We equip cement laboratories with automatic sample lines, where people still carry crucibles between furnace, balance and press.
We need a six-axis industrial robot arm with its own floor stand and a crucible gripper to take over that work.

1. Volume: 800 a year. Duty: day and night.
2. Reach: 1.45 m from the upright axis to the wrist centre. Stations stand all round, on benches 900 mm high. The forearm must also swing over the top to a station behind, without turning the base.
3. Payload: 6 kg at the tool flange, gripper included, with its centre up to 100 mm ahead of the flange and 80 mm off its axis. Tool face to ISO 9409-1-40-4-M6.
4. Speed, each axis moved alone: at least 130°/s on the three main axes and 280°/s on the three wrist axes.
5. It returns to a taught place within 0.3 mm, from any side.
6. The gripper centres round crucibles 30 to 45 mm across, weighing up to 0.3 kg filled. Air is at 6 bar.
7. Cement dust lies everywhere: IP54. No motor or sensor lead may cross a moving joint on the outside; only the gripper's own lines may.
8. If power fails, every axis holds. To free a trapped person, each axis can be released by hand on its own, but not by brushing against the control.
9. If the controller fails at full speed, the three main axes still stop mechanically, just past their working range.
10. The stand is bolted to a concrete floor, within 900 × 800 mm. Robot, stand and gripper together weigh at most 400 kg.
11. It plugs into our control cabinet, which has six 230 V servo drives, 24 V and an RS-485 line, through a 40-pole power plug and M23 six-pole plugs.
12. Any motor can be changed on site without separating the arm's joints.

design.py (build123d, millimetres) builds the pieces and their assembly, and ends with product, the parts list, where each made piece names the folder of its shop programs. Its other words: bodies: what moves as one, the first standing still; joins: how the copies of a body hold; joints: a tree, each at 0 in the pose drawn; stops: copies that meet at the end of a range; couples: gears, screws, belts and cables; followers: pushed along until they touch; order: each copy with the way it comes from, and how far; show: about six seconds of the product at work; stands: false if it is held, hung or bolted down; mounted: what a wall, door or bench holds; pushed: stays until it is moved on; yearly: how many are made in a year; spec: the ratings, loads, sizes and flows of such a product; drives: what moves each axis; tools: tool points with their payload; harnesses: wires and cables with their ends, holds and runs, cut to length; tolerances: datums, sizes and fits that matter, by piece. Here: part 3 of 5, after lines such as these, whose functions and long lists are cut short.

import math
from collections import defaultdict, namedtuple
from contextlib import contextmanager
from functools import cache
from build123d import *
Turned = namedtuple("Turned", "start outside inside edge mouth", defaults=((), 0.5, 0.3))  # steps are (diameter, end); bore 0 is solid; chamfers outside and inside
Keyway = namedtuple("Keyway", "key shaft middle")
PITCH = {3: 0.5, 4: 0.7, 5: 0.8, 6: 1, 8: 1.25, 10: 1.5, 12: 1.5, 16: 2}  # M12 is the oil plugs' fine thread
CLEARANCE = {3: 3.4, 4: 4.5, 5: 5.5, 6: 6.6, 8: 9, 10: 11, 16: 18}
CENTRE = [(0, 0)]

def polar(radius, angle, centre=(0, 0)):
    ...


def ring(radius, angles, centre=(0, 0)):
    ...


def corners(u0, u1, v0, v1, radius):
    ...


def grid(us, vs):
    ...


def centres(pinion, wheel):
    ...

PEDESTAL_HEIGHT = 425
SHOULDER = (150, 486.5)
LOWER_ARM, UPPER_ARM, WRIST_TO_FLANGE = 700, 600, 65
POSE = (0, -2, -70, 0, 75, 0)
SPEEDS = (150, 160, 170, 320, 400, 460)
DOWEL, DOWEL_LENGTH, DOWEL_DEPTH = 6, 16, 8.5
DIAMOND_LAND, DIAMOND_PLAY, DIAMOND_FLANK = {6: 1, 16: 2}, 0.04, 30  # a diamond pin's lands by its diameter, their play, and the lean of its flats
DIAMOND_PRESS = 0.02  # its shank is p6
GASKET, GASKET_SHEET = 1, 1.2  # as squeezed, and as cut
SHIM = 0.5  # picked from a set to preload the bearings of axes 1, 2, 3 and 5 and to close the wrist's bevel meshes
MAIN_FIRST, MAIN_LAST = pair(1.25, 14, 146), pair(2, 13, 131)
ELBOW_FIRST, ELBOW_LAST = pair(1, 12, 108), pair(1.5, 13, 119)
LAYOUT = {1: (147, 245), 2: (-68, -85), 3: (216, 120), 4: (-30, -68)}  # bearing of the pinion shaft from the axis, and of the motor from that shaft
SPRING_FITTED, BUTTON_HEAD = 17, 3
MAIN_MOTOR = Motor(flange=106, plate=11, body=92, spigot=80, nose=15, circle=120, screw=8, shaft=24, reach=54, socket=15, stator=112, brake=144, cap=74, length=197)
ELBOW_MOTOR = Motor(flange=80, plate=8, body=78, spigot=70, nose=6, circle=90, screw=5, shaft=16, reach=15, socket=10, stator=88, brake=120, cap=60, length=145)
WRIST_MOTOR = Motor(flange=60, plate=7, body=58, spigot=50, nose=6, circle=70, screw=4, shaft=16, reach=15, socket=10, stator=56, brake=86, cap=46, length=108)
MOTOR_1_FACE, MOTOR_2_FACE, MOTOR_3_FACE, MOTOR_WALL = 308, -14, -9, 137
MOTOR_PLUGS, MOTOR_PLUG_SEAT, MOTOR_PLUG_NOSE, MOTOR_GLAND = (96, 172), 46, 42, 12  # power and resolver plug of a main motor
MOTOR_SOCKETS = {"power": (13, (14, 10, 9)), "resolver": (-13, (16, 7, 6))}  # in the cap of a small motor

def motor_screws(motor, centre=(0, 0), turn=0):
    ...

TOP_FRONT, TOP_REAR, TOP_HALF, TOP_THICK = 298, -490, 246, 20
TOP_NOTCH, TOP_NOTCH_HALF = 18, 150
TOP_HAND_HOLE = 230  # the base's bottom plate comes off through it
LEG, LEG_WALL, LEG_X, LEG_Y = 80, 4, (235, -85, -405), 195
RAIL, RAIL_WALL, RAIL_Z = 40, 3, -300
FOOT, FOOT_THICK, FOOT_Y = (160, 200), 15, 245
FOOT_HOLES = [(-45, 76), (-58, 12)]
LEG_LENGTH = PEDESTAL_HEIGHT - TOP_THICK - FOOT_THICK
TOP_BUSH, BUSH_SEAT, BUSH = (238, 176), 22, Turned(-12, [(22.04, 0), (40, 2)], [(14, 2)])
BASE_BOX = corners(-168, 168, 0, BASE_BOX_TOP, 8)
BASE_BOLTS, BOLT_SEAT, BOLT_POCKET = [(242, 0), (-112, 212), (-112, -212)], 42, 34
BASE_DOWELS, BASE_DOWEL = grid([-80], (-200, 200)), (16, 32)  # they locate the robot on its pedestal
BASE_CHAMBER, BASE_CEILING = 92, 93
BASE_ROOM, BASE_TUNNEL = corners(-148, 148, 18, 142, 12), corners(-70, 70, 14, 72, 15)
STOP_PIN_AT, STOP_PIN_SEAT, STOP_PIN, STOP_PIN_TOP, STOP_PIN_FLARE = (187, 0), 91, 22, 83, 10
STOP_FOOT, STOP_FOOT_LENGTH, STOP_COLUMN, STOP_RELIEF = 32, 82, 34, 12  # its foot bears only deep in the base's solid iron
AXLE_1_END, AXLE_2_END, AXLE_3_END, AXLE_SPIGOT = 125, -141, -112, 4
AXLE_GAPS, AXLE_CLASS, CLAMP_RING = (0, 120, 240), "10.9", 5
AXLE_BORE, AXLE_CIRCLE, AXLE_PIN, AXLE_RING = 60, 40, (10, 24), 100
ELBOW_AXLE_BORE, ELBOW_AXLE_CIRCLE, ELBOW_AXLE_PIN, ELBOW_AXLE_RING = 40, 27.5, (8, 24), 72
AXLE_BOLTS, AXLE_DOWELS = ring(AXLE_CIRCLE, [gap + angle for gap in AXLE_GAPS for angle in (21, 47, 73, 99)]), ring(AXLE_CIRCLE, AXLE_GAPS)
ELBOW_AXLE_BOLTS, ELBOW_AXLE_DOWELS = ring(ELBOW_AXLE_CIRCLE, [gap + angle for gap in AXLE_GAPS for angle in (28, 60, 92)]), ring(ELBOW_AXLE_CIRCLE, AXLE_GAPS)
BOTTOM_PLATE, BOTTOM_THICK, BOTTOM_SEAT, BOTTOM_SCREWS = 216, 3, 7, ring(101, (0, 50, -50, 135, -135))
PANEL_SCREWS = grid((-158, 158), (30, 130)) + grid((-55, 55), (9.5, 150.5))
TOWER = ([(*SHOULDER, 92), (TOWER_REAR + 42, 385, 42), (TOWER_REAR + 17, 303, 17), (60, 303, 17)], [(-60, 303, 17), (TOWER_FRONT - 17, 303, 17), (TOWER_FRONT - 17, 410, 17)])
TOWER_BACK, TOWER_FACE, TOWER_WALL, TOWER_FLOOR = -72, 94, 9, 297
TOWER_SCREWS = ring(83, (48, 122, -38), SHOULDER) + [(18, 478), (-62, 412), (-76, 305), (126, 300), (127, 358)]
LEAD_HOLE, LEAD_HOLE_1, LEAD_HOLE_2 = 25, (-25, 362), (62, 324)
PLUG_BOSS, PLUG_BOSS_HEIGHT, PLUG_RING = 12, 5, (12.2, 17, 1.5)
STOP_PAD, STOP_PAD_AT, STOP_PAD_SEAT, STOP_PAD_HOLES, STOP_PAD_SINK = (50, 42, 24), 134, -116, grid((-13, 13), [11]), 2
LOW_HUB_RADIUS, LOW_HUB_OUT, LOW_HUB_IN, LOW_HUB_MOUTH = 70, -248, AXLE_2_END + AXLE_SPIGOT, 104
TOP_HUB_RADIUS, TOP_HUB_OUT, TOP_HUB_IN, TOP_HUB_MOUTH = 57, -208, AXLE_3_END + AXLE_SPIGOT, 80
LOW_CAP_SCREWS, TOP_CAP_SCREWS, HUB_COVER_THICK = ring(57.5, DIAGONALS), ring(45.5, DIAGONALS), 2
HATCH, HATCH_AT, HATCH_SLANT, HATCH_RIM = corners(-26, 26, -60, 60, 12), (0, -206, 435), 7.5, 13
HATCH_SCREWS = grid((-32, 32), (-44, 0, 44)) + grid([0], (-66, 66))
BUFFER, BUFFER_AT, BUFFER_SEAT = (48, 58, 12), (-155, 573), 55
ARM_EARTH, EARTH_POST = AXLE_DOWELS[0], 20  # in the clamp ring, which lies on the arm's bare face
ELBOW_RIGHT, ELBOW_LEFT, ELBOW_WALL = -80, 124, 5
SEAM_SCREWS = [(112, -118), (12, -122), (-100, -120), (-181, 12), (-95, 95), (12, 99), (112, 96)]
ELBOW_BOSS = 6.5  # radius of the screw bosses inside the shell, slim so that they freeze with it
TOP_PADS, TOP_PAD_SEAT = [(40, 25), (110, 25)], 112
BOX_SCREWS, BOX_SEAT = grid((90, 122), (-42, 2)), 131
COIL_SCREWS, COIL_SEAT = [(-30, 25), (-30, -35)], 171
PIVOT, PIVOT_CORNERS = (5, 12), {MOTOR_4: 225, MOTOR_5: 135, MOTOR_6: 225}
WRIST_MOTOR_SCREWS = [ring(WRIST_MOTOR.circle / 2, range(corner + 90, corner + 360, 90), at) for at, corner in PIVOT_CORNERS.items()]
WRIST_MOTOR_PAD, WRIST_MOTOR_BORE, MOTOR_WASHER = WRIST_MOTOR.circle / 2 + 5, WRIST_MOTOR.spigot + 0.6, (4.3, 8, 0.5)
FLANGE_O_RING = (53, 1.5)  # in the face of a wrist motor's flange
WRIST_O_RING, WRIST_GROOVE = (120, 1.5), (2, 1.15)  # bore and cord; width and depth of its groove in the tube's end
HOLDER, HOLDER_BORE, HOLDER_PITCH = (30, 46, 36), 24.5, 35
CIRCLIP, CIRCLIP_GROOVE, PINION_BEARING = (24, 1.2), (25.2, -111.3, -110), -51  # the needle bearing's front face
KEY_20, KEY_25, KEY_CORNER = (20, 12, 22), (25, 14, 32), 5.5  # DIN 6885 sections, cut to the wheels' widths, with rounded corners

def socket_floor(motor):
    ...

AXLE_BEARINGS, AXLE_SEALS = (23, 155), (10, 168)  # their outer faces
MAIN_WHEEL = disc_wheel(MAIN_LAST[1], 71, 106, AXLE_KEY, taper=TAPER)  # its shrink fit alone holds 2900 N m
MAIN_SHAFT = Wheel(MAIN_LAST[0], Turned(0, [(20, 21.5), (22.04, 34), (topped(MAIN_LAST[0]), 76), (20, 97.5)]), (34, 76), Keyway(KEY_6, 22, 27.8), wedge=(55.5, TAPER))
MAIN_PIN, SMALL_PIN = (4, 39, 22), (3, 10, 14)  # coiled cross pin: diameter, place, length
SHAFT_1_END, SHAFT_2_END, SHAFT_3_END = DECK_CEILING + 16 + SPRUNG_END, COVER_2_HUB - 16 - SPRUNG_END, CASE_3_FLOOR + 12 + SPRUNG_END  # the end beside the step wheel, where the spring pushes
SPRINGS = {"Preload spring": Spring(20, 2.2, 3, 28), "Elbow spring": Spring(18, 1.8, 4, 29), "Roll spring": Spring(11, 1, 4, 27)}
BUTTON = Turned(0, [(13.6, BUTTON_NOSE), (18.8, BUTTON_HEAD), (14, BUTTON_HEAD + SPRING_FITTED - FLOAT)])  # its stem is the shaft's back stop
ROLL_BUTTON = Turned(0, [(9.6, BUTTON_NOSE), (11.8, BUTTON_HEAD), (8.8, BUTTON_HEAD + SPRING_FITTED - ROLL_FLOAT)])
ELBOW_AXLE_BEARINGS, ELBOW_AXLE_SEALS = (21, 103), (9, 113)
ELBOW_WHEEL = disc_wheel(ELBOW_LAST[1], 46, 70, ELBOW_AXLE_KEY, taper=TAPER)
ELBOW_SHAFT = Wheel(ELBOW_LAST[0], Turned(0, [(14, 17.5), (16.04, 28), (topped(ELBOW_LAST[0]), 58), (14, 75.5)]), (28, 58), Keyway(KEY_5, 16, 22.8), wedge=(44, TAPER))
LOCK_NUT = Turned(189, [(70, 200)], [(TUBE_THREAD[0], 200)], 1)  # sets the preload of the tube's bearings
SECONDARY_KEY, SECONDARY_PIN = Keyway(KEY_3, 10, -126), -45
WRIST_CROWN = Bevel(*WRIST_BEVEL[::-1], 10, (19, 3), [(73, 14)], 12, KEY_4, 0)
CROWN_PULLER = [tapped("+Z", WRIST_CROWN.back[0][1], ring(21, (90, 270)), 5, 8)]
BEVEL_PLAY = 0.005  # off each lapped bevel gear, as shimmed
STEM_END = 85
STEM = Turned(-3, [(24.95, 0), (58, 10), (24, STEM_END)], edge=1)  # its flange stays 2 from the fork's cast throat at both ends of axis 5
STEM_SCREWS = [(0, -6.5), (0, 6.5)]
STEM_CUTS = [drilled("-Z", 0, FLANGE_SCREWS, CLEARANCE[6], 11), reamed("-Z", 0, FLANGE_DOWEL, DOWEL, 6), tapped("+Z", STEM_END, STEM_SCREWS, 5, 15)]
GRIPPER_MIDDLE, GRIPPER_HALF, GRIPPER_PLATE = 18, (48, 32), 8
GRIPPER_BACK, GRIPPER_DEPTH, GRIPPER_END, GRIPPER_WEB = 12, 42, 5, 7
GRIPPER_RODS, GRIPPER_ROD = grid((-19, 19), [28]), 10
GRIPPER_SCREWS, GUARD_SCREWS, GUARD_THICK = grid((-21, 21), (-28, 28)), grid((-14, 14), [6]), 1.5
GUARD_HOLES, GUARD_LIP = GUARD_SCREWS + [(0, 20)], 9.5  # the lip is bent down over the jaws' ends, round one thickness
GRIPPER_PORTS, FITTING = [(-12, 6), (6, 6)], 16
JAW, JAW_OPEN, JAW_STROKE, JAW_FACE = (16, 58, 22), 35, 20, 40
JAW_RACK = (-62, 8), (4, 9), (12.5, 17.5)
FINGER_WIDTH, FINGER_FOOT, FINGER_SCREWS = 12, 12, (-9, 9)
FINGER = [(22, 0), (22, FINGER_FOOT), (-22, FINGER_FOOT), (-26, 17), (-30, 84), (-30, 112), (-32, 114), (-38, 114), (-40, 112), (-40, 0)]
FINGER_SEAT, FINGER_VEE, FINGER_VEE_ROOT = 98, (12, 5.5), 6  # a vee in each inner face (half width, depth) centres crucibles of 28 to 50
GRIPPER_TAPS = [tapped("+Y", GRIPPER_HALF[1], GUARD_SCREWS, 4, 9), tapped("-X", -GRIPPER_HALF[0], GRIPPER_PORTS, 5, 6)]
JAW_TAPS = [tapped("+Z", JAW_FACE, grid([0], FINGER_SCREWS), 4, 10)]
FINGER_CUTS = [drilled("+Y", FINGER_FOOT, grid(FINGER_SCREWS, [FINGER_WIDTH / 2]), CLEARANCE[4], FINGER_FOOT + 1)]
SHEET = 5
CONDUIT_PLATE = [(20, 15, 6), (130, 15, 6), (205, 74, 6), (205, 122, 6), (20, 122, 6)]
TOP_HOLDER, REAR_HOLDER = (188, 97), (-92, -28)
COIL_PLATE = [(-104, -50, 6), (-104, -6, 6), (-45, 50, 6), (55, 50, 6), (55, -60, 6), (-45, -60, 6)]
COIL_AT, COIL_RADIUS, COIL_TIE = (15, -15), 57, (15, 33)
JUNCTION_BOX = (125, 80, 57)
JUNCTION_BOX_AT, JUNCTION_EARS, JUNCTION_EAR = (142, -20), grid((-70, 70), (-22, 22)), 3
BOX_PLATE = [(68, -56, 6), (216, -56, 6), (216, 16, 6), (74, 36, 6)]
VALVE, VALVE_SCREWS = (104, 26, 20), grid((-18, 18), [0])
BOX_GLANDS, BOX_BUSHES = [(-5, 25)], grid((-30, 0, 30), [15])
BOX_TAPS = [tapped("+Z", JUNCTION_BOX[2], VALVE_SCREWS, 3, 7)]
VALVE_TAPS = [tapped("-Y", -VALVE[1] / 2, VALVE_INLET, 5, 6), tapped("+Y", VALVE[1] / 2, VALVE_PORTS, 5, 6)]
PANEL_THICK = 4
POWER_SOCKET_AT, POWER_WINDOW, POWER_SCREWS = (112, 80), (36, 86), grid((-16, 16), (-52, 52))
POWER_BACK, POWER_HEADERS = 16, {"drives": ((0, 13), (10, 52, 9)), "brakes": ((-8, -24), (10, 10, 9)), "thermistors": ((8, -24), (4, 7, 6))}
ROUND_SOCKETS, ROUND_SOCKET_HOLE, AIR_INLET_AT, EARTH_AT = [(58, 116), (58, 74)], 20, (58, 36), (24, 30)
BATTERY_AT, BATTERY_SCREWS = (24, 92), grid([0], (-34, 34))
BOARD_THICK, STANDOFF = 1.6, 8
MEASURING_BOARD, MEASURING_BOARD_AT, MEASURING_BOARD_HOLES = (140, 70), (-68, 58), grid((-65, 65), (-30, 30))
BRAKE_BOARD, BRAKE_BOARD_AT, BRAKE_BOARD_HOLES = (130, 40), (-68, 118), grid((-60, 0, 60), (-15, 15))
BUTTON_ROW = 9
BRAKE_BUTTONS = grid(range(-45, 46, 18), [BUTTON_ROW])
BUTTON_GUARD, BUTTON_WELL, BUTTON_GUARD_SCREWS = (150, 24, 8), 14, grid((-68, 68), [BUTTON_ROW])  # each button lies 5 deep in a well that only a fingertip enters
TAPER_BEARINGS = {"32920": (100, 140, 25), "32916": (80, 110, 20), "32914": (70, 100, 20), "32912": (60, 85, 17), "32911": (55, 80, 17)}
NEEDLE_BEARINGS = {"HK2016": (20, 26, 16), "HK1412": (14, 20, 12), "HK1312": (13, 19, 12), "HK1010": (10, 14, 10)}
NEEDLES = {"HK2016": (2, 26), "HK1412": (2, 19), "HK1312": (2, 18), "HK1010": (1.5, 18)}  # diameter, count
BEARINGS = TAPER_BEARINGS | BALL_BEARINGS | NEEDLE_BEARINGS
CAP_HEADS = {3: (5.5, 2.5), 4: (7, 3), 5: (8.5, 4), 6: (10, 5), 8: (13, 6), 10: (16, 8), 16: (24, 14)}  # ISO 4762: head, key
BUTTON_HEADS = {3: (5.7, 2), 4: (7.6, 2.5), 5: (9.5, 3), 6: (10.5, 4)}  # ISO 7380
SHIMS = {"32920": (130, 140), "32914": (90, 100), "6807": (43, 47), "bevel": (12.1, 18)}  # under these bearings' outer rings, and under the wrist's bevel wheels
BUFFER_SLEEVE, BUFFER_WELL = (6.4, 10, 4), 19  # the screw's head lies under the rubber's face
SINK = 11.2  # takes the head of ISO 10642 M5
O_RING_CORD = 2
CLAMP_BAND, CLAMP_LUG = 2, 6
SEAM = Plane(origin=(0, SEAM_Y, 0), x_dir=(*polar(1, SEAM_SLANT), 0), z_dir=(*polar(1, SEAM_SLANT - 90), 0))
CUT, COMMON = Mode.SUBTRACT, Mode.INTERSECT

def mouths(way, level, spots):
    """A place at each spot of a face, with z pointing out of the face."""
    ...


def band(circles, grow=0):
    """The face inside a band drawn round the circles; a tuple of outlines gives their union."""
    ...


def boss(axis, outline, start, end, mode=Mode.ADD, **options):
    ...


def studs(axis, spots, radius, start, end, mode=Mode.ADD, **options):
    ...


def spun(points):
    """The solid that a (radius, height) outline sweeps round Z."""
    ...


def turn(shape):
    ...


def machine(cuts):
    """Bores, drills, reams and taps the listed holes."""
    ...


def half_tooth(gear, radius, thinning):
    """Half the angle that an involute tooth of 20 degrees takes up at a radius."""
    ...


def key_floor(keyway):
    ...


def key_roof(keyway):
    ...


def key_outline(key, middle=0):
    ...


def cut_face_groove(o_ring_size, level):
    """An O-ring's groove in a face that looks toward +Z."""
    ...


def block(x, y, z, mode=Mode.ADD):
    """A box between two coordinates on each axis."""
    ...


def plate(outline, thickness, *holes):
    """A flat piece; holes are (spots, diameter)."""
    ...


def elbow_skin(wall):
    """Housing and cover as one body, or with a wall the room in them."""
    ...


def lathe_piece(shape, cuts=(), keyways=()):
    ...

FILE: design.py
def stop_pin_line():
    foot, shank = (STOP_FOOT - 0.04) / 2, STOP_PIN / 2
    return [(foot - 1, -STOP_FOOT_LENGTH), (foot, 1 - STOP_FOOT_LENGTH), (foot, 0), (shank, STOP_PIN_FLARE), (shank, STOP_PIN_TOP - 0.5), (shank - 0.5, STOP_PIN_TOP)]


def make_stop_pin():
    line = stop_pin_line()
    with BuildPart() as pin:
        add(spun([(0, line[0][1]), *line, (0, line[-1][1])]))
    return pin.part


def make_stop_pad():
    length, thick, height = STOP_PAD
    with BuildPart() as pad:
        boss("Z", centred(length, thick, 2), 0, height)
        with Locations(*mouths("+Z", height, STOP_PAD_HOLES)):
            CounterSinkHole(CLEARANCE[5] / 2, SINK / 2 + STOP_PAD_SINK, counter_sink_angle=90)
    return pad.part


def make_thrust_button():
    return lathe_piece(BUTTON)


def make_roll_button():
    return lathe_piece(ROLL_BUTTON)


def coil_spring(name):
    outer, wire, *_ = SPRINGS[name]
    return washer(outer - 2 * wire, outer, SPRING_FITTED)


def make_preload_spring():
    return coil_spring("Preload spring")


def make_elbow_spring():
    return coil_spring("Elbow spring")


def make_roll_spring():
    return coil_spring("Roll spring")


def make_gripper_stem():
    return lathe_piece(STEM, STEM_CUTS)


# ================================================================ plates and tubes
def centred(width, height, radius):
    return corners(-width / 2, width / 2, -height / 2, height / 2, radius)


def shifted(spots, by):
    return [(u + by[0], v + by[1]) for u, v in spots]


def holder_screws(at=(0, 0)):
    return shifted(grid([0], (-HOLDER_PITCH / 2, HOLDER_PITCH / 2)), at)


def square_tube(size, wall, length):
    with BuildPart() as tube:
        with BuildSketch():
            RectangleRounded(size, size, 2 * wall)
            RectangleRounded(size - 2 * wall, size - 2 * wall, wall, mode=CUT)
        extrude(amount=length)
    return tube.part


def make_pedestal_leg():
    return square_tube(LEG, LEG_WALL, LEG_LENGTH)


def make_side_rail():
    return square_tube(RAIL, RAIL_WALL, LEG_X[0] - LEG_X[1] - LEG)


def make_cross_rail():
    return square_tube(RAIL, RAIL_WALL, 2 * LEG_Y - LEG)


def make_pedestal_foot():
    return plate(band(centred(*FOOT, 8)), FOOT_THICK, (FOOT_HOLES, CLEARANCE[16]))


def pedestal_outline():
    with BuildSketch() as outline:
        add(band(corners(TOP_REAR, TOP_FRONT, -TOP_HALF, TOP_HALF, 8)))
        add(band(corners(TOP_FRONT - TOP_NOTCH, TOP_FRONT + TOP_NOTCH, -TOP_NOTCH_HALF, TOP_NOTCH_HALF, 8)), mode=CUT)
    return outline.face()


def make_pedestal_top():
    return plate(pedestal_outline(), TOP_THICK, (BASE_BOLTS, 16), (BASE_DOWELS, BASE_DOWEL[0]), ([TOP_BUSH], BUSH_SEAT), (CENTRE, TOP_HAND_HOLE))


def make_bottom_plate():
    return plate(band([(0, 0, BOTTOM_PLATE / 2)]), BOTTOM_THICK, (BOTTOM_SCREWS, CLEARANCE[5]))


PANEL_TAPS = {3: shifted(MEASURING_BOARD_HOLES, MEASURING_BOARD_AT) + shifted(BRAKE_BOARD_HOLES, BRAKE_BOARD_AT) + shifted(BATTERY_SCREWS, BATTERY_AT),
              4: shifted(POWER_SCREWS, POWER_SOCKET_AT) + shifted(BUTTON_GUARD_SCREWS, BRAKE_BOARD_AT) + [EARTH_AT]}


def make_connector_plate():
    with BuildSketch() as outline:
        add(band(BASE_BOX, -1))
        with Locations(POWER_SOCKET_AT):
            RectangleRounded(*POWER_WINDOW, 3, mode=CUT)
    return plate(outline.sketch, PANEL_THICK, (PANEL_SCREWS, CLEARANCE[5]), (ROUND_SOCKETS, ROUND_SOCKET_HOLE), ([AIR_INLET_AT], 12),
                 (shifted(BRAKE_BUTTONS, BRAKE_BOARD_AT), 8), *[(spots, size) for size, spots in PANEL_TAPS.items()])


def make_button_guard():
    length, width, thick = BUTTON_GUARD
    outline = corners(-length / 2, length / 2, BUTTON_ROW - width / 2, BUTTON_ROW + width / 2, 5)
    return plate(band(outline), thick, (BRAKE_BUTTONS, BUTTON_WELL), (BUTTON_GUARD_SCREWS, CLEARANCE[4]))


def make_connector_gasket():
    return plate(band(BASE_BOX, -1) - band(BASE_ROOM), GASKET_SHEET, (PANEL_SCREWS, CLEARANCE[5]))


def make_tower_gasket():
    with BuildSketch() as outline:
        add(band(TOWER))
        add(band(TOWER, -TOWER_WALL), mode=CUT)
        with Locations(*TOWER_SCREWS):
            Circle(7)
    return plate(outline.sketch, GASKET_SHEET, (TOWER_SCREWS, CLEARANCE[5]))


def make_elbow_gasket():
    outer, inner = [SEAM.to_local_coords(section(elbow_skin(wall), SEAM)) for wall in (0, ELBOW_WALL)]
    with BuildSketch() as outline:
        add(outer)
        add(inner, mode=CUT)
        with Locations(*SEAM_SCREWS):
            Circle(ELBOW_BOSS)
    return plate(outline.sketch, GASKET_SHEET, (SEAM_SCREWS, CLEARANCE[5]))


def ring_gasket(outer, inner, spots, screw_size):
    return plate(band([(0, 0, outer)]) - band([(0, 0, inner)]), GASKET_SHEET, (spots, CLEARANCE[screw_size]))


def make_bottom_gasket():
    return ring_gasket(BOTTOM_PLATE / 2, BASE_CHAMBER, BOTTOM_SCREWS, 5)


def make_low_hub_gasket():
    return ring_gasket(LOW_HUB_RADIUS - 6, LOW_HUB_MOUTH / 2, LOW_CAP_SCREWS, 4)


def make_top_hub_gasket():
    return ring_gasket(TOP_HUB_RADIUS - 5, TOP_HUB_MOUTH / 2, TOP_CAP_SCREWS, 4)


def make_low_hub_cover():
    return plate(band([(0, 0, LOW_HUB_RADIUS - 6)]), HUB_COVER_THICK, (LOW_CAP_SCREWS, CLEARANCE[4]))


def make_top_hub_cover():
    return plate(band([(0, 0, TOP_HUB_RADIUS - 5)]), HUB_COVER_THICK, (TOP_CAP_SCREWS, CLEARANCE[4]))


def make_arm_cover():
    return plate(band(HATCH, HATCH_RIM - 1), HUB_COVER_THICK, (HATCH_SCREWS, CLEARANCE[4]))


def make_arm_gasket():
    return plate(band(HATCH, HATCH_RIM - 1) - band(HATCH), GASKET_SHEET, (HATCH_SCREWS, CLEARANCE[4]))


def make_low_clamp_ring():
    return plate(band([(0, 0, AXLE_RING / 2)]), CLAMP_RING, (CENTRE, AXLE_BORE), (AXLE_BOLTS, 10.5), ([ARM_EARTH], 4))


def make_top_clamp_ring():
    return plate(band([(0, 0, ELBOW_AXLE_RING / 2)]), CLAMP_RING, (CENTRE, ELBOW_AXLE_BORE), (ELBOW_AXLE_BOLTS, 8.4))


def make_conduit_plate():
    return plate(band(CONDUIT_PLATE), SHEET, (TOP_PADS, CLEARANCE[6]), (holder_screws(TOP_HOLDER), 5))


def make_coil_plate():
    return plate(band(COIL_PLATE), SHEET, (COIL_SCREWS, CLEARANCE[5]), (holder_screws(REAR_HOLDER), 5), ([COIL_TIE], 7))


def make_box_plate():
    with BuildPart() as piece:
        add(plate(band(BOX_PLATE), SHEET, (shifted(JUNCTION_EARS, JUNCTION_BOX_AT), 5)))
        with Locations(*mouths("-Z", 0, BOX_SCREWS)):
            CounterSinkHole(CLEARANCE[5] / 2, SINK / 2, counter_sink_angle=90)
    return piece.part


def make_gripper_plate():
    with BuildPart() as piece:
        add(plate(band(centred(2 * GRIPPER_HALF[0], 2 * GRIPPER_HALF[1], 3)), GRIPPER_PLATE, (GRIPPER_SCREWS, 4)))
        with Locations(*[(u, v - GRIPPER_MIDDLE, GRIPPER_PLATE) for u, v in STEM_SCREWS]):
            CounterSinkHole(CLEARANCE[5] / 2, SINK / 2, counter_sink_angle=90)
    return piece.part


def make_gripper_guard():
    middle, front = GUARD_THICK / 2, GRIPPER_DEPTH + 1.5 * GUARD_THICK
    with BuildPart() as guard:
        with BuildSketch(Plane.YZ):
            with BuildLine():
                FilletPolyline((-GRIPPER_PLATE, middle), (front, middle), (front, GUARD_LIP), radius=1.5 * GUARD_THICK)
            trace(line_width=GUARD_THICK)
        extrude(amount=GRIPPER_HALF[0], both=True)
        with Locations(*GUARD_HOLES):
            Hole(CLEARANCE[4] / 2)
    return guard.part


def finger_vee():
    half, depth = FINGER_VEE
    with BuildSketch(mode=Mode.PRIVATE) as vee:
        Polygon((FINGER_SEAT - half, FINGER_WIDTH), (FINGER_SEAT, FINGER_WIDTH - depth), (FINGER_SEAT + half, FINGER_WIDTH), align=None)
        fillet(vee.vertices().sort_by(Axis.Y)[0], FINGER_VEE_ROOT)
    return vee.face()


def make_finger():
    with BuildPart() as finger:
        with BuildSketch():
            Polygon(*FINGER, align=None)
        extrude(amount=FINGER_WIDTH)
        extrude(Plane.YZ * finger_vee(), FINGER[-1][0], mode=CUT)
        machine(FINGER_CUTS)
    return finger.part


def make_left_finger():
    with BuildPart() as finger:
        mirror(make_finger(), about=Plane.XY.offset(FINGER_WIDTH / 2))
    return finger.part


def make_buffer():
    width, length, height = BUFFER
    with BuildPart() as buffer:
        boss("Z", centred(width, length, 7), 0, height, edge=3, draft=3)
        studs("Z", CENTRE, BUFFER_WELL / 2, BUFFER_SLEEVE[2] + 0.5, height, draft=-3, mode=CUT)
        Hole(0.97 * BUFFER_SLEEVE[1] / 2)
    return buffer.part


def make_measuring_board():
    return plate(band(centred(*MEASURING_BOARD, 2)), BOARD_THICK, (MEASURING_BOARD_HOLES, 3.2))


def make_brake_board():
    return plate(band(centred(*BRAKE_BOARD, 2)), BOARD_THICK, (BRAKE_BOARD_HOLES, 3.2))


# ================================================================ bought units
def motor_stator(motor):
    """Flange, spigot and wound stator; the shaft points to +Z from the flange's face."""
    with BuildPart() as stator:
        boss("Z", centred(motor.flange, motor.flange, 3), 0, -motor.plate)
        boss("Z", centred(motor.body, motor.body, 3), 0, -motor.stator, edge=1)
        studs("Z", CENTRE, motor.circle / 2 + motor.screw, 0, -motor.stator, mode=COMMON)
        cut_motor_flutes(motor)
        studs("Z", CENTRE, motor.spigot / 2 - 0.02, 0, motor.nose, edge=0.5)
        if motor is WRIST_MOTOR:
            cut_face_groove(FLANGE_O_RING, 0)
        else:
            add(Pos(0, 0, 1.5) * washer(motor.spigot - 1.6 * O_RING_CORD, motor.spigot, 1.4 * O_RING_CORD), mode=CUT)
        studs("Z", motor_screws(motor), (PIVOT[0] + 0.03 if motor is WRIST_MOTOR else CLEARANCE[motor.screw]) / 2, 0, -motor.plate, mode=CUT)
        studs("Z", CENTRE, motor.shaft / 2 + 0.03, motor.nose, -motor.stator, mode=CUT)
        studs("Z", CENTRE, motor.body / 4 + 0.5, -motor.plate - 4, -motor.stator, mode=CUT)
        if motor is MAIN_MOTOR:  # the raised field of the rating plate
            boss("Y", corners(-28, 28, -76, -20, 3), motor.body / 2, motor.body / 2 + 4, edge=1)
            boss("Y", corners(-16, 16, -MOTOR_PLUGS[0] - 11, -MOTOR_PLUGS[0] + 11, 2), motor.body / 2, MOTOR_PLUG_SEAT + 8)
    return stator.part


def cut_motor_flutes(motor):
    for u, v in motor_screws(motor):
        boss("Z", [(u, v, motor.screw + 0.5), (u * 1.3, v * 1.3, 3 * motor.screw)], -motor.plate, -motor.length, mode=CUT)


def motor_rotor(motor, pin):
    with BuildPart() as rotor:
        magnets = [(motor.shaft, 2 - motor.stator), (motor.body / 2, -motor.plate - 4.05)]
        turn(Turned(8 - motor.length, [(motor.shaft - 4, 0.05 - motor.stator), *magnets, (motor.shaft, motor.reach)],
                    [(0, socket_floor(motor)), (motor.socket, motor.reach)]))
        studs("X", [(0, pin[1])], pin[0] / 2, -motor.shaft, motor.shaft, mode=CUT)
    return rotor.part


def motor_brake(motor):
    with BuildPart() as brake:
        boss("Z", centred(motor.body, motor.body, 3), -motor.stator, -motor.brake, edge=2)
        cut_motor_flutes(motor)
        if motor is MAIN_MOTOR:  # the heads of its tie screws
            studs("Z", ring(motor.cap / 2 + 8.5, (24, 114, 204, 294)), 3.5, 2 - motor.brake, -motor.brake - 4, edge=0.5)
        studs("Z", CENTRE, motor.shaft / 2 - 1.97, -motor.stator, -motor.brake, mode=CUT)
    return brake.part


def motor_resolver(motor):
    with BuildPart() as cap:
        studs("Z", CENTRE, motor.cap / 2, -motor.brake, -motor.length, edge=3)
        studs("Z", CENTRE, motor.cap / 2 + 4, -motor.brake, -motor.brake - 5, edge=1)
        if motor is MAIN_MOTOR:
            boss("Z", corners(-18, 18, 0, MOTOR_PLUG_SEAT, 3), -motor.brake - 8, 1 - motor.length, edge=2)
            boss("Y", corners(-16, 16, -MOTOR_PLUGS[1] - 11, -MOTOR_PLUGS[1] + 11, 2), MOTOR_PLUG_SEAT, MOTOR_PLUG_SEAT + 8)
        else:
            for y, (width, height, depth) in MOTOR_SOCKETS.values():
                block((-width / 2, width / 2), (y - height / 2, y + height / 2), (-motor.length, depth - motor.length), CUT)
        studs("Z", CENTRE, motor.shaft / 2 - 1.5, -motor.brake, 7 - motor.length, mode=CUT)
    return cap.part


def make_motor_plug():
    """The angled hood on a main motor's socket; its gland points to -X."""
    with BuildPart() as plug:
        boss("Z", centred(44, 30, 3), 0, 6)
        boss("Z", corners(-30, 34, -13, 13, 3), 2, 22, edge=3)
        boss("Z", centred(9, 33, 2), 0, 24, edge=1)
        studs("Z", grid((-20, 24), [0]), 3, 22, 23.5, edge=0.7)
        boss("Z", centred(32, 22, 2), 0, 8, mode=CUT)
    return plug.part


def make_motor_gland():
    with BuildPart() as gland:
        studs("Z", CENTRE, 7, 0, MOTOR_GLAND, edge=2)
        hexagon(15, 0, 3)
        hexagon(15, 5, 9)
    return gland.part


def bevel_gear(bevel):
    """A straight bevel gear with its apex at the origin and its back toward +Z."""
    gear, module = bevel.gear, bevel.gear.module
    cone = math.atan2(gear.teeth, bevel.mate.teeth)
    heel = module * math.hypot(gear.teeth, bevel.mate.teeth) / 2
    toe = 1 - bevel.face / heel
    virtual = gear._replace(teeth=gear.teeth / math.cos(cone))
    pitch = module * virtual.teeth / 2

    def on_back_cone(height, side=0):
        u, v = polar(pitch + height, side * half_tooth(virtual, pitch + height, BEVEL_PLAY))
        return Vector(heel * math.sin(cone) + (u - pitch) * math.cos(cone), v, heel * math.cos(cone) - (u - pitch) * math.sin(cone))

    heights = [module * (gear.shift + k) for k in (-1.35, -0.8, -0.35, 0.1, 0.55, 1)]
    flank = [on_back_cone(h, 1) for h in heights] + [on_back_cone(h, -1) for h in heights[::-1]]
    tooth = Solid.make_loft([Wire.make_polygon([p * scale for p in flank]) for scale in (toe + 0.003, 0.997)], ruled=True)
    root = on_back_cone(module * (gear.shift - 1.25))
    hub, front = bevel.front or (0, root.Z * toe)
    blank, level = [(0, front), (hub / 2, front), (hub / 2, root.Z * toe), (root.X * toe, root.Z * toe), (root.X, root.Z)], root.Z + 0.5
    blank.append((min(root.X, bevel.back[0][0] / 2), level))
    for diameter, end in bevel.back:
        blank, level = blank + [(diameter / 2, level), (diameter / 2, end)], end
    with BuildPart() as piece:
        add(spun(blank + [(0, level)]))
        if bevel.key:
            studs("Z", CENTRE, bevel.bore / 2, 0, level, mode=CUT)
            block((0, key_roof(Keyway(bevel.key, bevel.bore, 0))), (-bevel.key[0] / 2, bevel.key[0] / 2), (0, level), CUT)
        elif bevel.flats:
            with BuildSketch():
                Circle(bevel.bore / 2)
                Rectangle(bevel.flats, bevel.flats, mode=COMMON)
            extrude(amount=level, mode=CUT)
        else:
            studs("Z", CENTRE, bevel.bore / 2, level, level - 10.5, mode=CUT)
            studs("X", [(0, -SECONDARY_PIN)], SMALL_PIN[0] / 2, -10, 10, mode=CUT)
        if bevel is WRIST_CROWN:
            machine(CROWN_PULLER)
        add([Rot(0, 0, bevel.turn + 360 * (k + 0.5) / gear.teeth) * tooth for k in range(gear.teeth)])
    return piece.part


def make_gripper_body():
    x, y = GRIPPER_HALF
    with BuildPart() as body:
        boss("Z", centred(2 * x, 2 * y, 2), 0, GRIPPER_DEPTH)
        for side in (1, -1):
            block((side * GRIPPER_WEB, side * (x - GRIPPER_END)), (-y, y), (GRIPPER_BACK, GRIPPER_DEPTH), CUT)
            block((0.5 - x, x - 0.5), (side * (JAW_RACK[1][0] - 0.1), side * (JAW_RACK[1][1] + 0.1)), (GRIPPER_BACK, JAW_RACK[2][1] + 0.1), CUT)
        studs("X", GRIPPER_RODS, GRIPPER_ROD / 2, 1 - x, x - 1)
        studs("X", GRIPPER_RODS, GRIPPER_ROD / 2, x, x - 1, mode=CUT)
        boss("X", corners(-y + 5, y - 5, 5, GRIPPER_DEPTH - 5, 2), x, x - 0.4, mode=CUT)
        studs("Z", GRIPPER_SCREWS, CLEARANCE[4] / 2, 0, GRIPPER_BACK, mode=CUT)
        machine(GRIPPER_TAPS)
    return body.part


def make_gripper_jaw():
    with BuildPart() as jaw:
        boss("Z", centred(*JAW[:2], 1.5), JAW_FACE - JAW[2], JAW_FACE)
        studs("X", GRIPPER_RODS, GRIPPER_ROD / 2 + 0.03, -JAW[0], JAW[0], mode=CUT)
        block(*JAW_RACK)
        block((-JAW[0] / 2, JAW[0] / 2), JAW_RACK[1], (JAW_RACK[2][1], JAW_FACE))
        machine(JAW_TAPS)
    return jaw.part


def make_junction_box():
    length, width, height = JUNCTION_BOX
    with BuildPart() as box:
        boss("Z", centred(length, width, 6), 0, height - 14, edge=1)
        boss("Z", centred(length, width, 6), height - 14, height, edge=3)
        boss("Z", centred(length, width, 6), 3, height - 11, grow=-3, mode=CUT)
        for u, v in JUNCTION_EARS:
            boss("Z", [(u, v, 8), (0.8 * u, v, 8)], 0, JUNCTION_EAR)
        studs("Z", JUNCTION_EARS, CLEARANCE[5] / 2, 0, JUNCTION_EAR, mode=CUT)
        studs("Z", [c[:2] for c in centred(length, width, 8)], 3.5, height, height - 3, mode=CUT)
        studs("Z", [c[:2] for c in centred(length, width, 8)], 3, height - 3, height - 0.5, edge=1)  # the lid's screws
        studs("Y", BOX_GLANDS, 8, -width / 2, -width / 2 - 16, edge=3)
        studs("Y", BOX_BUSHES, 6, width / 2, width / 2 + 5, edge=2)
        machine(BOX_TAPS)
    return box.part


def make_valve():
    length, width, height = VALVE
    with BuildPart() as valve:
        boss("Z", centred(length - 42, width, 2), 0, height)
        boss("Z", centred(length, width - 4, 2), 1, height - 1, edge=1)
        studs("Z", VALVE_SCREWS, CLEARANCE[3] / 2, 0, height, mode=CUT)
        machine(VALVE_TAPS)
    return valve.part


def hexagon(flats, start, end, mode=Mode.ADD):
    with BuildSketch(Plane.XY.offset(start), mode=Mode.PRIVATE) as outline:
        RegularPolygon(flats / 2, 6, major_radius=False)
    extrude(outline.sketch, end - start, dir=(0, 0, 1), mode=mode)


def make_air_fitting():
    with BuildPart() as fitting:
        turn(Turned(-4, [(5, 0), (8, FITTING - 2), (9, FITTING)], edge=0.3))
        hexagon(9, 0, 5)
        Hole(1.2)
    return fitting.part


def make_air_inlet():
    with BuildPart() as fitting:
        turn(Turned(-14, [(10, -6), (12, 0), (13, 16)]))
        hexagon(17, 0, 5)
        Hole(2)
    return fitting.part


def make_conduit_holder():
    length, width, height = HOLDER
    with BuildPart() as holder:
        boss("Z", centred(length, width, 3), 0, height - 6, edge=1.5)
        boss("X", [(0, height / 2 + 1, height / 2 - 1)], 1 - length / 2, length / 2 - 1)
        studs("X", [(0, height / 2)], HOLDER_BORE / 2, -length, length, mode=CUT)
        studs("Z", holder_screws(), 5, height - 6, height, mode=CUT)
        studs("Z", holder_screws(), CLEARANCE[5] / 2, 0, height, mode=CUT)
    return holder.part


def clamp_eye(bore):
    return CLAMP_LUG + bore / 2 + CLAMP_BAND, bore / 2 + CLAMP_BAND


def cable_clamp(bore):
    with BuildPart() as clamp:
        boss("Z", corners(-CLAMP_LUG, clamp_eye(bore)[0] + 3, -CLAMP_LUG, CLAMP_LUG, 3), 0, CLAMP_BAND - 0.4)
        studs("Y", [clamp_eye(bore)], bore / 2 + CLAMP_BAND - 0.1, -CLAMP_LUG, CLAMP_LUG)
        studs("Y", [clamp_eye(bore)], bore / 2, -CLAMP_LUG, CLAMP_LUG, mode=CUT)
        Hole(CLEARANCE[5] / 2)
    return clamp.part


def make_lamp():
    with BuildPart() as lamp:
        turn(Turned(-9, [(12, 0), (26, 3)]))
        studs("Z", CENTRE, 11, 3, 15, edge=9)
    return lamp.part


def make_power_socket():
    with BuildPart() as socket:
        boss("Z", centred(44, 116, 5), 0, 4)
        boss("Z", centred(42, 92, 5), 4, 28)
        boss("Z", centred(*POWER_WINDOW, 3), 0, -POWER_BACK, grow=-0.5)
        for at, size in POWER_HEADERS.values():
            with Locations((*at, size[2] / 2 - POWER_BACK)):
                Box(*size, mode=CUT)
        studs("Z", POWER_SCREWS, CLEARANCE[4] / 2, 0, 4, mode=CUT)
    return socket.part


def make_power_hood():
    with BuildPart() as hood:
        boss("Z", centred(48, 98, 7), 20, 92, edge=8)
        studs("Z", CENTRE, 15, 92, 116, edge=4)  # top entry: the floor cable leaves rearward, past the pedestal's edge
        hexagon(32, 92, 98)
        boss("Z", centred(42, 92, 5), 20, 28, mode=CUT)
        boss("Z", centred(38, 88, 5), 28, 86, mode=CUT)
    return hood.part


def make_round_socket():
    with BuildPart() as socket:
        turn(Turned(-14, [(17, -6), (ROUND_SOCKET_HOLE, 0), (23, 22)], [(0, 8), (19, 22)]))
        hexagon(27, 0, 4)
    return socket.part


def make_battery():
    with BuildPart() as battery:
        boss("Z", centred(18, 78, 4), 0, 3)
        boss("Z", centred(18, 56, 6), 3, 20, edge=5)
        studs("Z", BATTERY_SCREWS, CLEARANCE[3] / 2, 0, 3, mode=CUT)
    return battery.part


def standoff(size, flats, height, stud, depth):
    with BuildPart() as post:
        hexagon(flats, 0, height)
        studs("Z", CENTRE, size / 2, 0, -stud)
        studs("Z", CENTRE, size / 2, height, height - depth, mode=CUT)
    return post.part

def make_standoff():
    return standoff(3, 5.5, STANDOFF, PANEL_THICK, 6)


def make_earth_post():
    return standoff(4, 7, EARTH_POST, 7, 10)


def make_button_cap():
    return lathe_piece(Turned(-PANEL_THICK - 2.5, [(4, -PANEL_THICK), (9, 0), (12, 3)], edge=0.8))


def grommet(bore):
    """A plug with a membrane that closes round the cable."""
    return lathe_piece(Turned(-7, [(LEAD_HOLE + 1, 0), (LEAD_HOLE + 5, 2)], [(LEAD_HOLE - 6, -2), (bore, 2)], 0.8))


def make_oil_plug():
    with BuildPart() as plug:  # DIN 908 M12 x 1.5
        turn(Turned(-12, [(12, 0), (17, 3)]))
        hexagon(6, -4, 3, CUT)
    return plug.part


def make_anchor():
    with BuildPart() as anchor:
        turn(Turned(-FOOT_THICK, [(16, 0), (30, 3), (16, 52)], edge=1))
        hexagon(24, 3, 17)
    return anchor.part


def make_lock_nut():
    with BuildPart() as nut:
        turn(LOCK_NUT)
        with Locations((0, 0, LOCK_NUT.start)), PolarLocations(LOCK_NUT.outside[0][0] / 2, 4):
            Box(5, 6, 20, mode=CUT)
    return nut.part


def make_circlip():
    bore, thick = CIRCLIP
    with BuildPart() as clip:  # DIN 472
        add(washer(bore - 4, CIRCLIP_GROOVE[0], thick))
        block((0, bore), (-3, 3), (0, thick), CUT)
    return clip.part


# ================================================================ standard parts
def washer(bore, outside, thick):
    return spun([(bore / 2, 0), (outside / 2, 0), (outside / 2, thick), (bore / 2, thick)])


def o_ring(motor):
    with BuildPart() as seal:
        Torus(motor.spigot / 2 - 0.4 * O_RING_CORD, O_RING_CORD / 2)
    return seal.part


def face_o_ring(bore, cord):
    with BuildPart() as seal:
        Torus((bore + cord) / 2, cord / 2)
    return seal.part


def dowel(diameter, length):
    return lathe_piece(Turned(0, [(diameter, length)], edge=0.3))


def diamond_pin(diameter, length):
    """A dowel whose free half is a slip fit, and relieved to two lands, which look along Y."""
    radius, land = diameter / 2, DIAMOND_LAND[diameter] / 2
    waist = land + radius * math.tan(math.radians(DIAMOND_FLANK))
    with BuildPart() as pin:
        add(lathe_piece(Turned(0, [(diameter + DIAMOND_PRESS, length / 2), (diameter - DIAMOND_PLAY, length)], edge=0.3)))
        with BuildSketch(Plane.XY.offset(length / 2)):
            Polygon((waist, 0), (land, -radius), (diameter, -radius), (diameter, radius), (land, radius), align=None)
            mirror(about=Plane.YZ)
        extrude(amount=length / 2, mode=CUT)
    return pin.part


def coiled_pin(diameter, length):
    return lathe_piece(Turned(0, [(diameter + 0.04, length)], [(0.6 * diameter, length)], 0.2, 0.2))  # as sprung into its hole


def shim(bore, outside):
    return washer(bore, outside - 0.2, SHIM)


def parallel_key(width, height, length):
    with BuildPart() as key:
        boss("X", key_outline((width, height, length)), 0, height)
    return key.part


def screw(size, length, head, key):
    """A shank under a head, given as its (radius, height) line, with a hexagon socket."""
    top = head[-1][1]
    with BuildPart() as piece:
        add(spun([(0, -length), (0.4 * size, -length), (size / 2, 0.1 * size - length), *head, (0, top)]))
        hexagon(key, top - 0.45 * size, top, CUT)
    return piece.part


def cap_screw(size, length):
    head, key = CAP_HEADS[size]
    return screw(size, length, [(size / 2, 0), (head / 2, 0), (head / 2, 0.9 * size), (0.45 * head, size)], key)


def button_screw(size, length):
    head, key = BUTTON_HEADS[size]
    return screw(size, length, [(size / 2, 0), (head / 2, 0), (head / 2, 0.08 * size), (0.45 * head, 0.22 * size), (0.22 * head, 0.55 * size)], key)


def sunk_screw(size, length):
    return screw(size, length, [(size / 2, -0.62 * size), (1.12 * size, 0)], BUTTON_HEADS[size][1])


def ring_section(bore, outside, width, points):
    """A ring whose section is given in shares of its height and width."""
    return spun([(bore / 2 + u * (outside - bore) / 2, v * width) for u, v in points])


def needle_cup(bore, outside, width, needle):
    wall = (outside - bore) / 2 - needle
    with BuildPart() as cup:
        Cylinder(outside / 2, width)
        fillet(cup.edges().filter_by(GeomType.CIRCLE), 0.8 * wall)
        Cylinder(outside / 2 - wall, width - 2 * wall, mode=CUT)
        Cylinder(bore / 2 + 0.2 * needle, width, mode=CUT)
    return Pos(0, 0, width / 2) * cup.part


def caged_needles(bore, outside, width, needle, count):
    middle, room = (bore + needle) / 2, width - (outside - bore - 2 * needle)
    with BuildPart() as needles:
        Cylinder(middle + 0.25 * needle, room - 0.2)
        Cylinder(middle - 0.2 * needle, room, mode=CUT)
        with PolarLocations(middle, count):
            Cylinder(needle / 2 - 0.01, room - 0.4 * needle - 0.6)
    return Pos(0, 0, width / 2) * needles.part


def outer_ring(number):
    if number in TAPER_BEARINGS:
        return ring_section(*BEARINGS[number], [(0.62, 0), (0.95, 0), (1, 0.05), (1, 0.8), (0.84, 0.8)])
    if number in NEEDLE_BEARINGS:
        return needle_cup(*BEARINGS[number], NEEDLES[number][0])
    return ring_section(*BEARINGS[number], [(0.33, 0), (0.95, 0), (1, 0.05), (1, 0.95), (0.95, 1), (0.33, 1)])


def inner_ring(number):
    """The inner ring, or a needle bearing's caged needles."""
    if number in TAPER_BEARINGS:
        return ring_section(*BEARINGS[number], [(0, 0), (0.3, 0), (0.3, 0.1), (0.645, 0.1), (0.832, 0.78), (0.5, 0.86), (0.5, 1), (0.05, 1), (0, 0.95)])
    if number in NEEDLE_BEARINGS:
        return caged_needles(*BEARINGS[number], *NEEDLES[number])
    return ring_section(*BEARINGS[number], [(0, 0), (0.32, 0), (0.32, 1), (0, 1)])


def shaft_seal(bore, outside, width):
    """DIN 3760 A, with its air side on z = 0."""
    return ring_section(bore, outside, width, [(0.22, 0), (0.93, 0), (1, 0.1), (1, 0.9), (0.93, 1), (0.72, 1), (0.72, 0.28), (0.32, 0.28), (0.34, 0.92), (0.23, 0.95), (0, 0.72), (0.2, 0.28)])


BASE = Pos(0, 0, PEDESTAL_HEIGHT) * Rot(0, 0, -90)
FRAME = BASE * Rot(0, 0, POSE[0])
ARM = FRAME * Pos(SHOULDER[0], 0, SHOULDER[1]) * Rot(0, POSE[1], 0)
UPPER = ARM * Pos(0, 0, LOWER_ARM) * Rot(0, POSE[2], 0)
WRIST = UPPER * Pos(UPPER_ARM, 0, 0) * Rot(POSE[3], 0, 0)
TILT = WRIST * Rot(0, POSE[4], 0)
TO_X, TO_LEFT, TO_RIGHT = Plane.YZ.location, Rot(-90, 0, 0), Rot(90, 0, 0)  # lay a piece's Z that way
TOOL = TILT * TO_X * Pos(0, 0, WRIST_TO_FLANGE) * Rot(0, 0, POSE[5])
GRIPPER = TOOL * Pos(0, GRIPPER_MIDDLE, STEM_END + GRIPPER_PLATE)


def on(link, level, angle=0, flip=False, at=(0, 0)):
    """A place on an axis along the link's Z, turned about it and perhaps end for end."""
    return link * Pos(*at, level) * Rot(0, 0, angle) * Rot(180 * flip, 0, 0)


def face(link, way, level, spots=CENTRE):
    return [link * place for place in mouths(way, level, spots)]


def point(link, *xyz):
    return [round(v, 4) for v in (link * Pos(*xyz)).position]


def heading(link, *xyz):
    return [round(v, 6) for v in (link * Pos(*xyz)).position - link.position]


def meshed(angle, driver, follower, bearing):
    """The turn at which a gear, lying at that bearing from its mate, has its teeth in the mate's gaps."""
    return bearing + 180 + (180 + (bearing - angle) * driver.teeth) / follower.teeth


# ================================================================ putting together
PIECES, PLACES, BODIES, JOINS, JOINTS, COUPLES, DRIVES, ORDER = {}, defaultdict(list), defaultdict(list, base=[]), [], [], [], [], []
BENCHES = [ORDER]
ORANGE, BLACK = "#f25c19 paint", "#17181c paint"


def made(material, finish, *names):
    for name in names:
        PIECES[name] = {"folder": name.lower().replace(" ", "_"), "material": material, "finish": finish}


def bought(name, what, finish=None, **more):
    PIECES[name] = {"bought": what, **({"finish": finish} if finish else {}), **more}
    return name


def thread(size, start, end, male=True, pitch=None):
    return {"male": male, "d": size, "pitch": pitch or PITCH[size], "from": [0, 0, start], "to": [0, 0, end]}


def threads_of(cuts):
    return [thread(cut.steps[0][0], 0, 0, False) | {"from": point(place, 0, 0, 0), "to": point(place, 0, 0, -cut.steps[0][1])}
            for cut in cuts for place in mouths(cut.way, cut.level, cut.spots)]


def copy(name, body, place, fixed_to=None, how="press"):
    PLACES[name].append(place)
    label = f"{name}-{len(PLACES[name])}"
    BODIES[body].append(label)
    if fixed_to:
        JOINS.append([label, fixed_to, how])
    return label


def step(copies, place, *moves):
    """A step of the order; a move, from the place outward, is a length along its Z or a vector in it."""
    path = [heading(place, *(move if isinstance(move, tuple) else (0, 0, move))) for move in moves]
    way = {"path": path} if len(path) > 1 else {"from": list(Vector(path[0]).normalized()), "travel": round(Vector(path[0]).length)} if path else {}
    BENCHES[-1].append({"put": copies, **way})


def put(name, body, places, *moves, **join):
    places = places if isinstance(places, list) else [places]
    copies = [copy(name, body, place, **join) for place in places]
    step(copies, places[0], *moves)
    return copies[0]


@contextmanager
def aside(group, place=None, *moves):
    """What is put inside this block is built on a bench of its own, and then brought in as one."""
    BENCHES.append([])
    yield
    ORDER.append({"group": group, "steps": BENCHES.pop()})
    step(["@" + group], place, *moves)


def screws(size, length, body, places, *moves, kind="Cap", finish=None, grade=None):
    """All screws come coated with a locking compound, which also seals those whose holes run through a wall."""
    standard = {"Cap": "ISO4762", "Button": "ISO7380", "Sunk": "ISO10642"}[kind]
    name = f"{kind} screw M{size}x{length}" + (" painted" if finish == ORANGE else "")
    return put(bought(name, f"{standard} M{size}x{length}" + (f" class {grade}" if grade else ""), finish), body, places, *(moves or [length + 5]))


def outward(place, link, *way):
    """A move that is given in the link, as seen from a place."""
    return tuple(heading(place.inverse() * link, *way))


def dowels(body, places, into, diameter=DOWEL, length=DOWEL_LENGTH):
    name = bought(f"Dowel {diameter}x{length}", f"ISO2338 {diameter}x{length}")
    put(name, body, [on(place, -length / 2) for place in places], length, fixed_to=into)


def locating_pins(body, places, into, diameter=DOWEL, length=DOWEL_LENGTH):
    """A round dowel and, far from it, a diamond pin, which bears only across the line between the two."""
    first, second = places
    dowels(body, [first], into, diameter, length)
    x, y, _ = (second.inverse() * first).position
    name = bought(f"Diamond pin {diameter}x{length}", f"diamond dowel pin, hardened and ground, shank {diameter} p6, {length} long", "ground steel", material="steel")
    put(name, body, on(second, -length / 2, math.degrees(math.atan2(y, x))), length, fixed_to=into)


def cross_pin(diameter, length, body, place, into):
    name = bought(f"Coiled pin {diameter}x{length}", f"coiled spring pin ISO 8750 {diameter} x {length}", "blackened steel", material="spring steel")
    put(name, body, on(place * TO_X, -length / 2), length + 5, fixed_to=into)


def key_in(keyway, body, place, shaft):
    size = "x".join(map(str, keyway.key))
    name = bought(f"Key {size}", f"parallel key DIN 6885 {'A' if keyway.key[0] < 2 * KEY_CORNER else 'B'} {size}", "bright steel", material="steel C45")
    put(name, body, place * Pos(key_floor(keyway), 0, keyway.middle), (keyway.key[1] + 2, 0, 0), fixed_to=shaft)


def seal_in(size, body, place, move, housing):
    """The lip is packed with grease before the shaft goes through."""
    text = "x".join(map(str, size))
    put(bought(f"Shaft seal {text}", f"rotary shaft seal {text}, type A, nbr", "black rubber", material="rubber"), body, place, move, fixed_to=housing)


def shim_under(number, body, place, move):
    size = "x".join(str(round(d)) for d in SHIMS[number])
    put(bought(f"Shim {size}", f"shim ring {size}x{SHIM}", "bright steel", material="steel"), body, on(place, -SHIM), move)


def oil_plugs(body, places, name="Oil plug"):
    # The gear cases are filled once their motors are on; the oil isn't drawn
    put("Plug ring", body, places, 10)
    put(name, body, [on(place, PLUG_RING[2]) for place in places], 20)


def gasket(name, body, place, move):
    """The place is one face of the gap, with its Z across it."""
    put(name, body, on(place, (GASKET - GASKET_SHEET) / 2), move)


def grommet_in(body, place, bore, wall):
    name = bought(f"Grommet {bore}", f"membrane grommet for a {LEAD_HOLE} mm hole and a cable of {bore}", "black rubber", material="rubber")
    put(name, body, place, 12, fixed_to=wall)


def bearing(number, place, move, housing=None, shaft=None):
    """Both rings of a bearing, or a taper bearing's cup or cone alone; housing and shaft are (body, copy)."""
    size = " x ".join(map(str, BEARINGS[number]))
    kind = "taper roller bearing" if number in TAPER_BEARINGS else "drawn cup needle bearing" if number in NEEDLE_BEARINGS else "sealed deep groove ball bearing"
    rings = []
    for side, (body, seat) in [(side, mate) for side, mate in (("outer", housing), ("inner", shaft)) if mate]:
        name = bought(f"Bearing {number} {side}", f"{kind} {number}, {size}", "ground steel", material="bearing steel 100Cr6")
        rings.append(copy(name, body, place, None if side == "inner" and number in NEEDLE_BEARINGS else seat))
    step(rings, place, move)


def hinge(name, carrier, body, place, **more):
    JOINTS.append({"name": name, "type": "hinge", "on": carrier, "moves": body, "at": point(place, 0, 0, 0), "axis": heading(place, 0, 0, 1), **more})


def geared(follows, drive, ratio, follower, driver):
    COUPLES.append({"follows": follows, "drive": drive, "ratio": ratio, "between": [follower, driver]})


def ratio_of(*stages):
    return math.prod(wheel.teeth / pinion.teeth for pinion, wheel in stages)


def coming(name, later=1):
    """The label that a copy not yet put will get."""
    return f"{name}-{len(PLACES[name]) + later}"


made("mild steel S235", BLACK, "Pedestal top", "Pedestal leg", "Pedestal foot", "Side rail", "Cross rail")
made("cast iron", ORANGE, "Base")
made("ductile iron", ORANGE, "Frame", "Gear cover 1", "Gear cover 2", "Arm tube")
made("aluminium A356", ORANGE, "Tower cover", "Lower arm", "Elbow housing", "Elbow cover", "Gear cover 3", "Tube housing", "Fork", "Tilt housing")
made("case-hardening steel 16MnCr5", "ground steel", "Main wheel", "Main shaft", "Main step wheel", "Main pinion", "Elbow wheel", "Elbow shaft", "Elbow step wheel",
     "Short pinion", "Middle pinion", "Long pinion", "Roll wheel", "Roll shaft", "Roll step wheel", "Tilt wheel", "Turn wheel", "Tilt gear", "Turn gear",
     "Secondary gear", "Front secondary gear", "Secondary shaft", "Inner shaft", "Cross shaft")
made("alloy steel 42CrMo4", "bright steel", "Main axle", "Elbow axle", "Outer shaft", "Drive trunnion", "Hollow trunnion", "Tool flange")
made("alloy steel 42CrMo4", ORANGE, "Stop pin")
made("steel C45", ORANGE, "Flange sleeve")
made("steel C45", "zinc steel", "Damper pin")
made("structural steel S355", "zinc steel", "Stop dog", "Low clamp ring", "Top clamp ring")
made("TPU", "black rubber", "Stop pad")
made("aluminium 6061-T6", ORANGE, "Wrist cap")
made("aluminium 6061-T6", "aluminium", "Gripper stem", "Gripper plate", "Button guard")
made("mild steel S235", ORANGE, "Bottom plate", "Connector plate", "Low hub cover", "Top hub cover", "Arm cover")
made("stainless steel 304", "stainless steel", "Finger", "Left finger", "Gripper guard", "Conduit plate", "Coil plate", "Box plate")
made("rubber NBR", "black rubber", "Connector gasket", "Tower gasket", "Elbow gasket", "Bottom gasket", "Low hub gasket", "Top hub gasket", "Arm gasket", "Buffer")
made("phosphor bronze", "bronze", "Thrust button", "Roll button")
made("spring steel", "steel", *SPRINGS)
made("FR4", "green plastic", "Measuring board", "Brake board")

# name, watts, rated and peak N m, brake N m, grams of stator, rotor, brake and resolver
MOTOR_DATA = {MAIN_MOTOR: ("Main", 1800, 5.7, 16, 14.5, (3900, 1400, 1300, 400)), ELBOW_MOTOR: ("Elbow", 750, 2.4, 7.2, 6, (1650, 650, 700, 200)),
              WRIST_MOTOR: ("Wrist", 200, 0.64, 1.9, 1.3, (600, 220, 350, 100))}
STAGE_EFFICIENCY = 0.97
TORQUE_LIMITS = {6: (12, 20)}  # rated and peak N m: the drive's current limit spares the flange's bevel pair; the rated load asks 4.9


def fit_motor(axis, motor, pinion, carrier, place, spin, stages, move, **coupled):
    """A servomotor with its pinion, screwed to its link; spin is the rotor's place."""
    size, watts, rated, peak, holds, grams = MOTOR_DATA[motor]
    what = f"AC servo motor 230 V {watts} W, {rated} N m at 3000 rpm, {motor.flange} flange, with oil-tight shaft, resolver, thermistor and 24 V {holds} N m holding brake"
    finish, pin, rotor = ORANGE if motor is MAIN_MOTOR else "black paint", MAIN_PIN if motor is MAIN_MOTOR else SMALL_PIN, f"rotor {axis}"
    names = [bought(f"{size} motor {part}", what, "steel" if part == "rotor" else finish, grams=g) for part, g in zip(("stator", "rotor", "brake", "resolver"), grams)]
    with aside(f"motor {axis}", place, *move):
        parts = [copy(name, *((rotor, spin) if "rotor" in name else (carrier, place))) for name in names]
        step(parts, place)
        label = put(pinion, rotor, spin, 40, fixed_to=parts[1])  # the shaft is held in a collet, so its bearings take no press force
        cross_pin(pin[0], pin[2], rotor, on(spin, pin[1]), label)
        cord, level = (FLANGE_O_RING, -WRIST_GROOVE[1] / 2) if motor is WRIST_MOTOR else ((motor.spigot - 2 * O_RING_CORD, O_RING_CORD), 1.5 + 0.7 * O_RING_CORD)
        put(bought(f"{size} motor O ring", "O-ring {}x{} NBR".format(*cord), "black rubber", material="rubber"), carrier, on(place, level), 90)
    if motor is WRIST_MOTOR:
        seats = face(UPPER, "-X", MOTOR_WALL - motor.plate, WRIST_MOTOR_SCREWS[axis - 4])
        past_motor = (motor.length + 10, outward(seats[0], UPPER, 0, 190, 0))
        put("Motor washer", carrier, seats, *past_motor)
        screws(motor.screw, 14, carrier, [on(seat, MOTOR_WASHER[2]) for seat in seats], *past_motor)
    else:
        screws(motor.screw, 25 if motor is MAIN_MOTOR else 16, carrier, face(place, "-Z", -motor.plate, motor_screws(motor)), finish=ORANGE if motor is MAIN_MOTOR else None)
    if motor is MAIN_MOTOR:
        hood = "angled 12-pole motor connector hood with locking clip and cable gland"
        for seat, socket in zip(face(place, "+Y", MOTOR_PLUG_SEAT, [(0, -z) for z in MOTOR_PLUGS]), parts[::3]):
            gland = face(seat, "-X", MOTOR_GLAND - MOTOR_PLUG_NOSE, [(0, 12)])[0]
            step([copy(bought("Motor plug", hood, ORANGE, grams=60), carrier, seat, socket, "clamp"), copy(bought("Motor gland", hood, "nickel", grams=10), carrier, gland)], seat, 15)
    hinge(rotor, carrier, rotor, on(spin, 0, flip=axis < 4))
    gain = ratio_of(*stages) * STAGE_EFFICIENCY ** len(stages)
    rated, peak = TORQUE_LIMITS.get(axis, (int(rated * gain), int(peak * gain)))
    DRIVES.append({"joint": f"axis {axis}", "by": parts[:2], "rated": rated, "peak": peak, "speed": SPEEDS[axis - 1], "brake": True, **coupled})
    MOTORS[axis] = place, parts
    return label


# A two-stage train on a hollow axle. Its Z runs along the axle; sense is -1 where the layout's angles run against it.
Train = namedtuple("Train", "axis size link carrier fixed housing cover end angle sense shaft_end flip")
MOTORS = {}
TRAIN_1 = Train(1, "Main", FRAME, "frame", "base", "Frame-1", "Gear cover 1-1", AXLE_1_END, -POSE[0], 1, SHAFT_1_END, True)
TRAIN_2 = Train(2, "Main", FRAME * Pos(SHOULDER[0], 0, SHOULDER[1]) * TO_LEFT, "frame", "lower arm", "Frame-1", "Gear cover 2-1", AXLE_2_END, POSE[1], -1, SHAFT_2_END, False)
TRAIN_3 = Train(3, "Elbow", UPPER * TO_LEFT, "elbow", "lower arm", "Elbow housing-1", "Gear cover 3-1", AXLE_3_END, -POSE[2], -1, SHAFT_3_END, True)
TRAIN_PARTS = {  # stages, pinion shaft, final wheel, spring, needle bearing, axle bearings and seals from the cover's side
    "Main": ((MAIN_FIRST, MAIN_LAST), MAIN_SHAFT, MAIN_WHEEL, "Preload spring", "HK2016", list(zip(("32920", "32916"), AXLE_BEARINGS)),
             list(zip(((100, 120, 12), (80, 100, 10)), AXLE_SEALS))),
    "Elbow": ((ELBOW_FIRST, ELBOW_LAST), ELBOW_SHAFT, ELBOW_WHEEL, "Elbow spring", "HK1412", list(zip(("32914", "32911"), ELBOW_AXLE_BEARINGS)),
              list(zip(((70, 90, 10), (55, 70, 8)), ELBOW_AXLE_SEALS))),
}


def train_angles(axis, stages, angle=0, sense=1):
    """Where pinion shaft and motor lie, and how each is turned to mesh."""
    first, last = stages
    to_shaft, to_motor = [sense * bearing for bearing in LAYOUT[axis]]
    shaft_at, shaft_turn = polar(centres(*last), to_shaft), meshed(angle, *last[::-1], to_shaft)
    return shaft_at, shaft_turn, polar(centres(*first), to_motor, shaft_at), meshed(shaft_turn, *first[::-1], to_motor)


def fit_spring(spring, button, body, place):
    """The place is the end of a pinion shaft, with its Z into the spring's pocket."""
    put(spring, body, on(place, BUTTON_HEAD), -120)
    put(button, body, place, -120)
